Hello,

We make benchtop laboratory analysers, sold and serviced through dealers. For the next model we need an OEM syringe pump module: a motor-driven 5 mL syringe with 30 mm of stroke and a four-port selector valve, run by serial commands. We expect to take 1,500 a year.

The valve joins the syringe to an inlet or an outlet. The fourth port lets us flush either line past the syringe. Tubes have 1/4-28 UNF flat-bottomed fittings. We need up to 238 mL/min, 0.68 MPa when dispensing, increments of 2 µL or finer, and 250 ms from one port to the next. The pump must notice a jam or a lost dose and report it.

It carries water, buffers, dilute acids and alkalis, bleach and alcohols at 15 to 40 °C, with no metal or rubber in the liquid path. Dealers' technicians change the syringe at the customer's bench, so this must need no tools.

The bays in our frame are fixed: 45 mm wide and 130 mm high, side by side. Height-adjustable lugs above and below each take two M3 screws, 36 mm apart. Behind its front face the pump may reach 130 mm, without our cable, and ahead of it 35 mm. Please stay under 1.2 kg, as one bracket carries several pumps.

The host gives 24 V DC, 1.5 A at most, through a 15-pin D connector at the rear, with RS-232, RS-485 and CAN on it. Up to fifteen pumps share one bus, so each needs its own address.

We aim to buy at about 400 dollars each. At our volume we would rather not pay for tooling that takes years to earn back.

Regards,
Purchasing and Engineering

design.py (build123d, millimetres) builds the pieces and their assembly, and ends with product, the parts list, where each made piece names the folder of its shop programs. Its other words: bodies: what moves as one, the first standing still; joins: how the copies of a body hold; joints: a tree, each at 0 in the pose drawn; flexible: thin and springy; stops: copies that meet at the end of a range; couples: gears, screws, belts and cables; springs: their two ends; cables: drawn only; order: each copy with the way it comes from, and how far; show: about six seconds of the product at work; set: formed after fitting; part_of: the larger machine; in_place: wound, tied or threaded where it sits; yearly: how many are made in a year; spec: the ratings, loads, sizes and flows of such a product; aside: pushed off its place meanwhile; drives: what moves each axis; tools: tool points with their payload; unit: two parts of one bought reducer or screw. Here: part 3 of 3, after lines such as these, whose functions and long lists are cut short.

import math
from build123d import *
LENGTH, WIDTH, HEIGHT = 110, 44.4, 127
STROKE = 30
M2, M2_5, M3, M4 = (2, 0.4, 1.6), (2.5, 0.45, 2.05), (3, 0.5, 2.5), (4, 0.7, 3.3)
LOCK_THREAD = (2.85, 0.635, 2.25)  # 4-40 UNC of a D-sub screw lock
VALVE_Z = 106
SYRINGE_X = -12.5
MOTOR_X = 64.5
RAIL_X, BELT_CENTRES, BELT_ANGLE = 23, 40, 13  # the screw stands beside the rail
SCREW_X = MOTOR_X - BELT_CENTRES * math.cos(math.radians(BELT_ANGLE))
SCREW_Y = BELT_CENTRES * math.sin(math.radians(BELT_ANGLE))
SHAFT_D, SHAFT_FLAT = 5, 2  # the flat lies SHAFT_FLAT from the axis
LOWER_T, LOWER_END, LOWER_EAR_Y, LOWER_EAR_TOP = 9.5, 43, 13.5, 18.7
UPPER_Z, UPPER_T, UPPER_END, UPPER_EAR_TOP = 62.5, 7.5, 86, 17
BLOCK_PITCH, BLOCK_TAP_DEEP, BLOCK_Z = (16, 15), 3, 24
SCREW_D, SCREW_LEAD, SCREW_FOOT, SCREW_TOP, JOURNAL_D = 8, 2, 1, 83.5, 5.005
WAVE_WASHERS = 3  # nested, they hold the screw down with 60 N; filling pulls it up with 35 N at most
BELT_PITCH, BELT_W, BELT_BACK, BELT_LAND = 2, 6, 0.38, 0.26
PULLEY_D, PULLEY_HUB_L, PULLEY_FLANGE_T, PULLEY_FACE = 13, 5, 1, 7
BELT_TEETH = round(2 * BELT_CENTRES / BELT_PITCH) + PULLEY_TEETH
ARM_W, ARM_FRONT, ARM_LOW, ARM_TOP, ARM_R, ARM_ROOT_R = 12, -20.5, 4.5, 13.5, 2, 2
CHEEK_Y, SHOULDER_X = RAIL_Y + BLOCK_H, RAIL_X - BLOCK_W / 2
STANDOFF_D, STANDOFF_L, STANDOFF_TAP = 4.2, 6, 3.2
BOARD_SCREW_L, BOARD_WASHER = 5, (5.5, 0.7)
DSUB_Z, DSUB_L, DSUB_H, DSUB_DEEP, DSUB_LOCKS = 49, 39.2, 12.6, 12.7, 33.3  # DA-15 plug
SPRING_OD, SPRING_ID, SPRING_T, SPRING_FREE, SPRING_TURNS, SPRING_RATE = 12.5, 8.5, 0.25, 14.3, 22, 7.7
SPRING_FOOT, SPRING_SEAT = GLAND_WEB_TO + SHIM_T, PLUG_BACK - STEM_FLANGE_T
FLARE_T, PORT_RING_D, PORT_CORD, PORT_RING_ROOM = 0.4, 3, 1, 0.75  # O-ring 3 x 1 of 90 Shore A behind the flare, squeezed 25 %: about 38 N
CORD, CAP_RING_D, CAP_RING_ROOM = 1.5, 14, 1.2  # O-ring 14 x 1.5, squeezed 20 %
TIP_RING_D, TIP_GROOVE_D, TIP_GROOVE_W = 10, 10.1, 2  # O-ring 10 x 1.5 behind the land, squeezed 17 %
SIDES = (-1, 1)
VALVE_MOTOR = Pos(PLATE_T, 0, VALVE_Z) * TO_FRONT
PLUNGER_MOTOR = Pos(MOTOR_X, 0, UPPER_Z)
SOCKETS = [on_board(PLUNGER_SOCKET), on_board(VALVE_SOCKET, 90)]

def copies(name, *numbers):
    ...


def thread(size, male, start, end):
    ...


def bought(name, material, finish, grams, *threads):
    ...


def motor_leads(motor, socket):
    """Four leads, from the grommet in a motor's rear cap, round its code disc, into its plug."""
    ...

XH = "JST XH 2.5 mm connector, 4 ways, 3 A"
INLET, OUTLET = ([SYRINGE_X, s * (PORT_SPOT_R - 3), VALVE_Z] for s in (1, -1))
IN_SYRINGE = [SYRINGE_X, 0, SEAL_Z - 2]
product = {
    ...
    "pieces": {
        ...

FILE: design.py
        "Pulley": bought("timing pulley GT2, 16 teeth, 6 mm belt, D bore 5", "aluminium 6061", "aluminium", 3.1,
                         thread(M3, False, (0, PULLEY_D / 2, PULLEY_HUB_L / 2), (0, SHAFT_FLAT, PULLEY_HUB_L / 2)),
                         thread(M3, False, (PULLEY_D / 2, 0, PULLEY_HUB_L / 2), (SHAFT_D / 2, 0, PULLEY_HUB_L / 2))),
        "Belt": {**bought(f"timing belt round-tooth 2 mm, 6 wide, endless, {BELT_TEETH * BELT_PITCH} long, {BELT_TEETH} teeth", "rubber", "black rubber", 0.9), "flexible": True},
        "Valve spring": {**bought(f"crest-to-crest wave spring {SPRING_OD} x {SPRING_ID} x {SPRING_T}, {SPRING_TURNS} turns, free length {SPRING_FREE}, {SPRING_RATE} N/mm",
                                  "stainless spring steel 17-7PH", "stainless steel", 2.8), "flexible": True},
        "Cap O-ring": {"bought": f"ORING {CAP_RING_D}x{CORD}", "material": "rubber FKM"},
        "Port O-ring": {"bought": f"ORING {PORT_RING_D}x{PORT_CORD}", "material": "rubber FKM"},
        "Tip O-ring": {"bought": f"ORING {TIP_RING_D}x{CORD}", "material": "rubber FKM"},
        "Glass barrel": bought("precision-bore borosilicate glass barrel 14.57 x 18.5 x 40, graduated 5 mL", "glass", "clear", 9),
        "D-sub plug": bought("D-sub plug DA-15, right angle, for boards, 5 A", "tin-plated steel and PBT", "tin-plated steel", 9,
                             *[thread(LOCK_THREAD, False, (0, s * DSUB_LOCKS / 2, 0), (0, s * DSUB_LOCKS / 2, -5)) for s in SIDES]),
        "Screw lock": bought("D-sub screw lock 4-40", "brass", "nickel", 0.7, thread(LOCK_THREAD, True, (0, 0, 0), (0, 0, -5.5))),
        "Motor socket": bought(f"{XH}, board socket", "PA66", "white plastic", 0.5),
        "Motor plug": bought(f"{XH}, crimp plug", "PA66", "white plastic", 0.5),
        "Slot sensor": bought("slotted optical sensor EE-SX1103, 2 mm gap", "PC", "black plastic", 0.2),
        "Jumper header": bought("jumper header, 8 pairs of pins at 2.54 mm", "brass and PBT", "black plastic", 0.9),
        "Jumper": bought("jumper link 2.54 mm, black", "PBT", "black plastic", 0.1),
        "Yellow jumper": bought("jumper link 2.54 mm, yellow", "PBT", "yellow plastic", 0.1),
        "Address switch": bought("rotary code switch, 16 positions, right angle, for boards", "PBT", "black plastic", 0.9),
        "Standoff": bought("self-clinching standoff M3 x 6, blind, steel", "zinc steel", "#c9c2b2 steel", 0.54,
                           thread(M3, False, (0, 0, STANDOFF_L), (0, 0, STANDOFF_L - STANDOFF_TAP))),
        "Cover screw": bought("countersunk screw M3x6, small head 5, cross recess", "stainless steel 304", "stainless steel", 0.4,
                              thread(M3, True, (0, 0, -1.3), (0, 0, -6))),
        "Board screw": bought("pan head screw M3x5 with captive spring washer, cross recess", "steel", "zinc steel", 0.75,
                              thread(M3, True, (0, 0, 0), (0, 0, BOARD_WASHER[1] - BOARD_SCREW_L))),
        "Clinch nut": {"bought": "CLINCH M3"},
        "Dowel": {"bought": "ISO2338 3x8"},
        # Threadlocker goes on the lock nut, on the plunger rod's studs, and on every screw in the motors, the guide, the carriage and the turning parts.
        "Lock nut": {"bought": "ISO4035 M5x0.5"},
        "Shelf screw": {"bought": "ISO4762 M3x10"},
        "Ear screw": {"bought": "ISO7380 M3x8"},
        "Rail plate bolt": {"bought": "ISO4762 M3x30"},
        "Tie screw": {"bought": "ISO4762 M3x8"},
        "Rail screw": {"bought": "ISO4762 M3x8"},
        "Block screw": {"bought": "ISO7380 M3x5"},
        "Retainer screw": {"bought": "ISO4762 M3x10"},
        "Motor screw": {"bought": "ISO4762 M3x8"},
        "Motor bolt": {"bought": "ISO4762 M3x35"},
        "Nut screw": {"bought": "ISO7380 M3x10"},
        "Valve screw": {"bought": "ISO4762 M2.5x25", "finish": "stainless steel"},
        "Disc screw": {"bought": "ISO7045 M2x4"},
        "Pulley screw": {"bought": "ISO4026 M3x3"},
        "Set screw": {"bought": "ISO4026 M3x4", "material": "stainless steel 304", "finish": "stainless steel"},
    },
    "bodies": {
        "frame": ["Front plate-1"],
        "carriage": ["Carriage-1", "Guide block-1", "Ball nut-1", "Thumb screw-1", "Plunger button-1", "Plunger rod-1", "Plunger head-1", "Plunger tip-1",
                     "Tip O-ring-1", *copies("Block screw", 1, 2, 3, 4), *copies("Nut screw", 1, 2, 3, 4)],
        "screw": ["Ball screw-1", "Lock nut-1", "Pulley-1", *copies("Pulley screw", 1, 2), *copies("Bearing inner ring", 1, 2)],
        "plunger rotor": ["Plunger motor shaft-1", "Pulley-2", "Disc hub-1", "Step disc-1", "Set screw-1",
                          *copies("Pulley screw", 3, 4), *copies("Disc screw", 1, 2)],
        "valve rotor": ["Valve motor shaft-1", "Valve coupling-1", "Valve stem-1", "Valve plug-1", "Disc hub-2", "Valve disc-1", "Thrust shim-1",
                        "Valve spring-1", *copies("Set screw", 2, 3), *copies("Disc screw", 3, 4)],
    },
    "joins": [
        *[[dowel, "Front plate-1", "press"] for dowel in copies("Dowel", 1, 2, 3)],
        ["Bearing inner ring-2", "Ball screw-1", "press"],
        *[[sleeve, "Valve body-1", "press"] for sleeve in copies("Valve sleeve", 1, 2)],
        ["Cap seal-1", "Glass barrel-1", "press"],
        ["Cap seal-1", "Syringe cap-1", "stake"],
        ["Syringe cap-1", "Glass barrel-1", "glue"],
        ["End ring-1", "Glass barrel-1", "glue"],
        ["Plunger tip-1", "Plunger head-1", "stake"],
        *[[part, "Main cover-1", "press"] for part in copies("Standoff", 1, 2, 3, 4, 5) + copies("Clinch nut", 1, 2)],
        *[[part, "Control board-1", "solder"] for part in ["D-sub plug-1", "Address switch-1", "Jumper header-1", *copies("Motor socket", 1, 2), *copies("Slot sensor", 1, 2)]],
        *[[f"Motor plug-{n}", f"Motor socket-{n}", "press"] for n in (1, 2)],
        *[[link, "Jumper header-1", "press"] for link in ["Yellow jumper-1", *copies("Jumper", 1, 2, 3, 4, 5)]],
    ],
    "joints": [
        {"name": "plunger", "type": "slide", "on": "frame", "moves": "carriage", "at": [RAIL_X, CHEEK_Y, BLOCK_Z], "axis": [0, 0, 1], "range": [0, STROKE]},
        {"name": "valve", "type": "hinge", "on": "frame", "moves": "valve rotor", "at": [0, 0, VALVE_Z], "axis": [1, 0, 0]},
        {"name": "screw", "type": "hinge", "on": "frame", "moves": "screw", "at": [SCREW_X, SCREW_Y, LOWER_T], "axis": [0, 0, 1]},
        {"name": "plunger rotor", "type": "hinge", "on": "frame", "moves": "plunger rotor", "at": [MOTOR_X, 0, UPPER_Z], "axis": [0, 0, 1]},
    ],
    "stops": [{"joint": "plunger", "at": 0, "between": ["Carriage-1", "Lower shelf-1"]},
              {"joint": "plunger", "at": STROKE, "between": ["Plunger tip-1", "Cap seal-1"]}],
    "couples": [{"follows": "screw", "drive": "plunger", "ratio": -360 / SCREW_LEAD, "between": ["Ball screw-1", "Ball nut-1"], "unit": True},
                {"follows": "plunger rotor", "drive": "screw", "ratio": 1, "between": ["Pulley-2", "Pulley-1"], "belt": "Belt-1"}],
    "springs": [{"copy": "Valve spring-1", "from": ["valve rotor", [-SPRING_FOOT, 0, VALVE_Z]], "to": ["valve rotor", [-SPRING_SEAT, 0, VALVE_Z]]}],
    # The valve asks 0.108 N m at a friction of 0.1: 0.077 in the cone, 0.029 under the shim and 0.002 for speeding up. At its full 1.3 A rms the motor holds 0.25 N m.
    "drives": [{"joint": "plunger", "by": ["Plunger motor caps-1", "Plunger motor shaft-1"], "rated": 200, "peak": 210, "speed": 23.8},
               {"joint": "valve", "by": ["Valve motor caps-1", "Valve motor shaft-1"], "rated": 0.144, "peak": 0.22, "speed": 450}],
    "tools": [{"on": "Carriage-1", "at": [SYRINGE_X, 0, ARM_TOP], "payload_kg": 11.5}],  # no weight, but 113 N from 0.68 MPa on the plunger
    # Rails: 24 V, 1.5 A peak, from the host through the D-sub plug, fuse F1 and diode D1; 5 V, 0.15 A from converter U4; 3.3 V, 0.12 A from U5.
    # Plunger motor: driver U2, socket J2, the first four leads. Valve motor: driver U3, socket J3, the other four. Both are DRV8434, good for 2.5 A.
    # U1 sets U2's crest current: 0.27 A to find the zero, and to check it after each emptying, by stalling on the cap seal at 100 N with the valve at the inlet, 0.57 A to dose with a stall at 210 N,
    # and up to 0.72 A, the most that its divider gives, against the motor's losses at top speed. U3's is 1.8 A, which is 1.3 A rms.
    # U1 switches U3 off between the valve's moves: friction holds the plug, and the motor doesn't warm the liquid.
    # Slot sensors U10 (plunger steps) and U11 (valve place) are soldered to the board and go to inputs of the controller U1.
    # There is no brake, fan or stop button: the host cuts the 24 V.
    "cables": motor_leads(PLUNGER_MOTOR, SOCKETS[0]) + motor_leads(VALVE_MOTOR, SOCKETS[1]),
    "order": [
        {"put": ["Front plate-1"]},
        {"put": copies("Dowel", 1, 2, 3), "from": [1, 0, 0], "travel": 10},
        {"group": "guide", "steps": [
            {"put": ["Rail plate-1"]},
            {"put": ["Guide rail-1", "Guide block-1"], "from": [0, 1, 0], "travel": 15},
            {"put": copies("Rail screw", 3, 4), "from": [0, 1, 0], "travel": 20},
            {"put": copies("Rail screw", 1, 2), "from": [0, 1, 0], "travel": 20, "aside": {"Guide block-1": [0, 0, STROKE]}},
            {"put": ["Carriage-1"], "from": [0, 1, 0], "travel": 15},
            {"put": copies("Block screw", 1, 2, 3, 4), "from": [0, 1, 0], "travel": 30}]},
        {"put": ["@guide"], "from": [1, 0, 0], "travel": 40},
        {"put": copies("Rail plate bolt", 1, 2), "from": [1, 0, 0], "travel": 45},
        {"group": "lower shelf", "steps": [
            {"put": ["Lower shelf-1"]},
            {"put": ["Bearing shim-1"], "from": [0, 0, 1], "travel": 20},
            {"put": ["Bearing inner ring-1", "Bearing outer ring-1"], "from": [0, 0, 1], "travel": 20},
            {"put": ["Bearing retainer-1"], "from": [0, 0, 1], "travel": 15},
            {"put": copies("Retainer screw", 1, 2), "from": [0, 0, -1], "travel": 16}]},
        {"put": ["@lower shelf"], "from": [1, 0, 0], "travel": 40},
        {"put": ["Shelf screw-1"], "from": [1, 0, 0], "travel": 45},
        {"put": ["Tie screw-1"], "from": [0, -1, 0], "travel": 12},
        {"put": ["Ball screw-1", "Ball nut-1"], "from": [0, 0, 1], "travel": 130},
        {"put": ["Lock nut-1"], "from": [0, 0, -1], "travel": 8},
        {"put": copies("Nut screw", 1, 2, 3, 4), "from": [0, 0, 1], "travel": 110},  # left loose
        {"put": ["Bearing inner ring-2", "Bearing outer ring-2"], "from": [0, 0, 1], "travel": 70},
        *[{"put": [washer], "from": [0, 0, 1], "travel": 65} for washer in copies("Wave washer", *range(1, WAVE_WASHERS + 1))],
        {"put": ["Upper shelf-1"], "from": [0, 0, 1], "travel": 70},
        {"put": ["Tie screw-2"], "from": [0, -1, 0], "travel": 12},
        {"put": copies("Ear screw", 1, 2), "from": [1, 0, 0], "travel": 85},
        # The carriage is now run up, and the nut's four screws are tightened through the shelf's access holes.
        {"put": ["Pulley-1"], "from": [0, 0, 1], "travel": 60},
        {"put": ["Pulley screw-1"], "from": [0, 1, 0], "travel": 25},
        {"put": ["Pulley screw-2"], "from": [1, 0, 0], "travel": 55},
        {"group": "plunger motor", "steps": [
            {"put": ["Plunger motor caps-1", "Plunger motor stator-1", "Plunger motor shaft-1"]},
            {"put": ["Disc hub-1"], "from": [0, 0, -1], "travel": 12},
            {"put": ["Set screw-1"], "from": [0, 1, 0], "travel": 22},
            {"put": ["Step disc-1"], "from": [0, 0, -1], "travel": 8},
            {"put": copies("Disc screw", 1, 2), "from": [0, 0, -1], "travel": 10}]},
        {"put": ["@plunger motor"], "path": [[0, 0, -23], [50, 0, 0]]},
        {"put": copies("Motor screw", 1, 2, 3, 4), "from": [0, 0, 1], "travel": 70},  # tightened once the belt is taut
        {"put": ["Pulley-2"], "from": [0, 0, 1], "travel": 60},
        {"put": ["Belt-1"], "in_place": "wound"},  # it is looped over the screw's pulley, and comes down with the motor's
        {"put": ["Pulley screw-3"], "from": [0, 1, 0], "travel": 25},
        {"put": ["Pulley screw-4"], "from": [1, 0, 0], "travel": 25},
        {"group": "valve motor", "steps": [
            {"put": ["Valve motor caps-1", "Valve motor stator-1", "Valve motor shaft-1"]},
            {"put": ["Valve coupling-1"], "from": [-1, 0, 0], "travel": 10},  # down onto the feeler gauge, which is drawn out once the set screw is tight
            {"put": ["Set screw-3"], "from": [0, 1, 0], "travel": 22},
            {"put": ["Disc hub-2"], "from": [1, 0, 0], "travel": 12},
            {"put": ["Set screw-2"], "from": [0, 1, 0], "travel": 22},
            {"put": ["Valve disc-1"], "from": [1, 0, 0], "travel": 8},
            {"put": copies("Disc screw", 3, 4), "from": [1, 0, 0], "travel": 10}]},
        {"put": ["@valve motor"], "from": [1, 0, 0], "travel": 90},
        {"put": copies("Motor bolt", 1, 2, 3, 4), "from": [1, 0, 0], "travel": 85},
        {"group": "board", "steps": [
            {"put": ["Control board-1"]},
            {"put": ["D-sub plug-1", "Address switch-1", "Jumper header-1", *copies("Motor socket", 1, 2), *copies("Slot sensor", 1, 2)], "from": [0, 1, 0], "travel": 20},
            *[{"put": [link], "from": [0, 1, 0], "travel": 15} for link in ["Yellow jumper-1", *copies("Jumper", 1, 2, 3, 4, 5)]]]},
        {"group": "cover", "steps": [
            {"put": ["Main cover-1"]},
            {"put": copies("Standoff", 1, 2, 3, 4, 5), "from": [0, -1, 0], "travel": 10},
            {"put": copies("Clinch nut", 1, 2), "path": [[0, -5, 0], [-110, 0, 0]]},
            {"put": ["@board"], "path": [[-16, 0, 0], [0, 45, 0]]},
            {"put": copies("Board screw", 1, 2, 3, 4, 5), "from": [0, 1, 0], "travel": 45},
            {"put": copies("Screw lock", 1, 2), "from": [1, 0, 0], "travel": 12}]},
        {"put": ["@cover"], "from": [0, -1, 0], "travel": 50},
        {"put": copies("Cover screw", 1, 2, 3), "from": [0, -1, 0], "travel": 10},
        {"put": copies("Motor plug", 1, 2), "from": [0, 1, 0], "travel": 40},
        {"put": ["Side cover-1"], "from": [0, 1, 0], "travel": 10},
        {"put": copies("Cover screw", 4, 5, 6, 7, 8), "from": [0, 1, 0], "travel": 10},
        {"group": "plunger", "steps": [
            {"put": ["Plunger rod-1"]},
            {"put": ["Plunger button-1"], "from": [0, 0, -1], "travel": 10},
            {"put": ["Plunger head-1"], "from": [0, 0, 1], "travel": 10},
            {"put": ["Tip O-ring-1"], "from": [0, 0, 1], "travel": 6},
            {"put": ["Plunger tip-1"], "from": [0, 0, 1], "travel": 10}]},
        {"put": ["@plunger"], "path": [[0, 0, 10], [-25, 0, 0]]},
        {"group": "barrel", "steps": [
            {"put": ["Glass barrel-1"]},
            {"put": ["End ring-1"], "from": [0, 0, -1], "travel": 6},
            {"put": ["Cap seal-1"], "from": [0, 0, 1], "travel": 6},
            {"put": ["Cap O-ring-1"], "from": [0, 0, 1], "travel": 20},
            {"put": ["Syringe cap-1"], "from": [0, 0, 1], "travel": 22},
            {"put": ["Port O-ring-1"], "from": [0, 0, 1], "travel": 6}]},  # the seal's stem is then flared over it
        {"put": ["@barrel"], "path": [[0, 0, 13], [-25, 0, 0]]},
        {"group": "valve", "steps": [
            {"put": ["Valve body-1"]},
            {"put": copies("Valve sleeve", 1, 2), "from": [1, 0, 0], "travel": 24},
            {"put": ["Valve plug-1"], "from": [1, 0, 0], "travel": 20},
            {"put": ["Valve stem-1"], "from": [1, 0, 0], "travel": 14},
            {"put": ["Valve spring-1"], "from": [1, 0, 0], "travel": 12},
            {"put": ["Thrust shim-1"], "from": [1, 0, 0], "travel": 10},
            {"put": ["Valve retainer-1"], "from": [1, 0, 0], "travel": 12}]},
        {"put": ["@valve"], "from": [-1, 0, 0], "travel": 35,
         "aside": {part: [0, 0, -10] for part in ("Glass barrel-1", "End ring-1", "Cap seal-1", "Cap O-ring-1", "Syringe cap-1", "Port O-ring-1")}},
        {"put": copies("Valve screw", 1, 2), "from": [-1, 0, 0], "travel": 30},
        {"put": ["Thumb screw-1"], "from": [-1, 0, 0], "travel": 12},
    ],
    "show": [{"move": {"valve": -90}, "seconds": 0.5}, {"move": {"plunger": STROKE}, "seconds": 2.5, "steady": True},
             {"move": {"valve": 0}, "seconds": 0.5}, {"move": {"plunger": 0}, "seconds": 2.5, "steady": True}],
    "spec": {
        "size": [None, WIDTH, HEIGHT], "grams": 1000, "volts": 24, "watts": 36,
        "work": [{"drive": "plunger", "by": "motor", "out": "plunger", "travel": STROKE, "newtons": 113, "rated": 200}],
        "loads": [{"on": "Plunger tip-1", "newtons": 113, "way": [0, 0, -1]}, {"in": "Glass barrel-1", "bar": 6.8}, {"in": "Valve body-1", "bar": 6.8}],
        "flows": [{"of": "water", "bar": 6.8, "in": INLET, "out": IN_SYRINGE, "open": {"valve": 0}, "shut": {"valve": -90}, "bore": 1.2},
                  {"of": "water", "bar": 6.8, "in": IN_SYRINGE, "out": OUTLET, "open": {"valve": -90}, "shut": {"valve": 0}, "bore": 1.2}],
    },
}
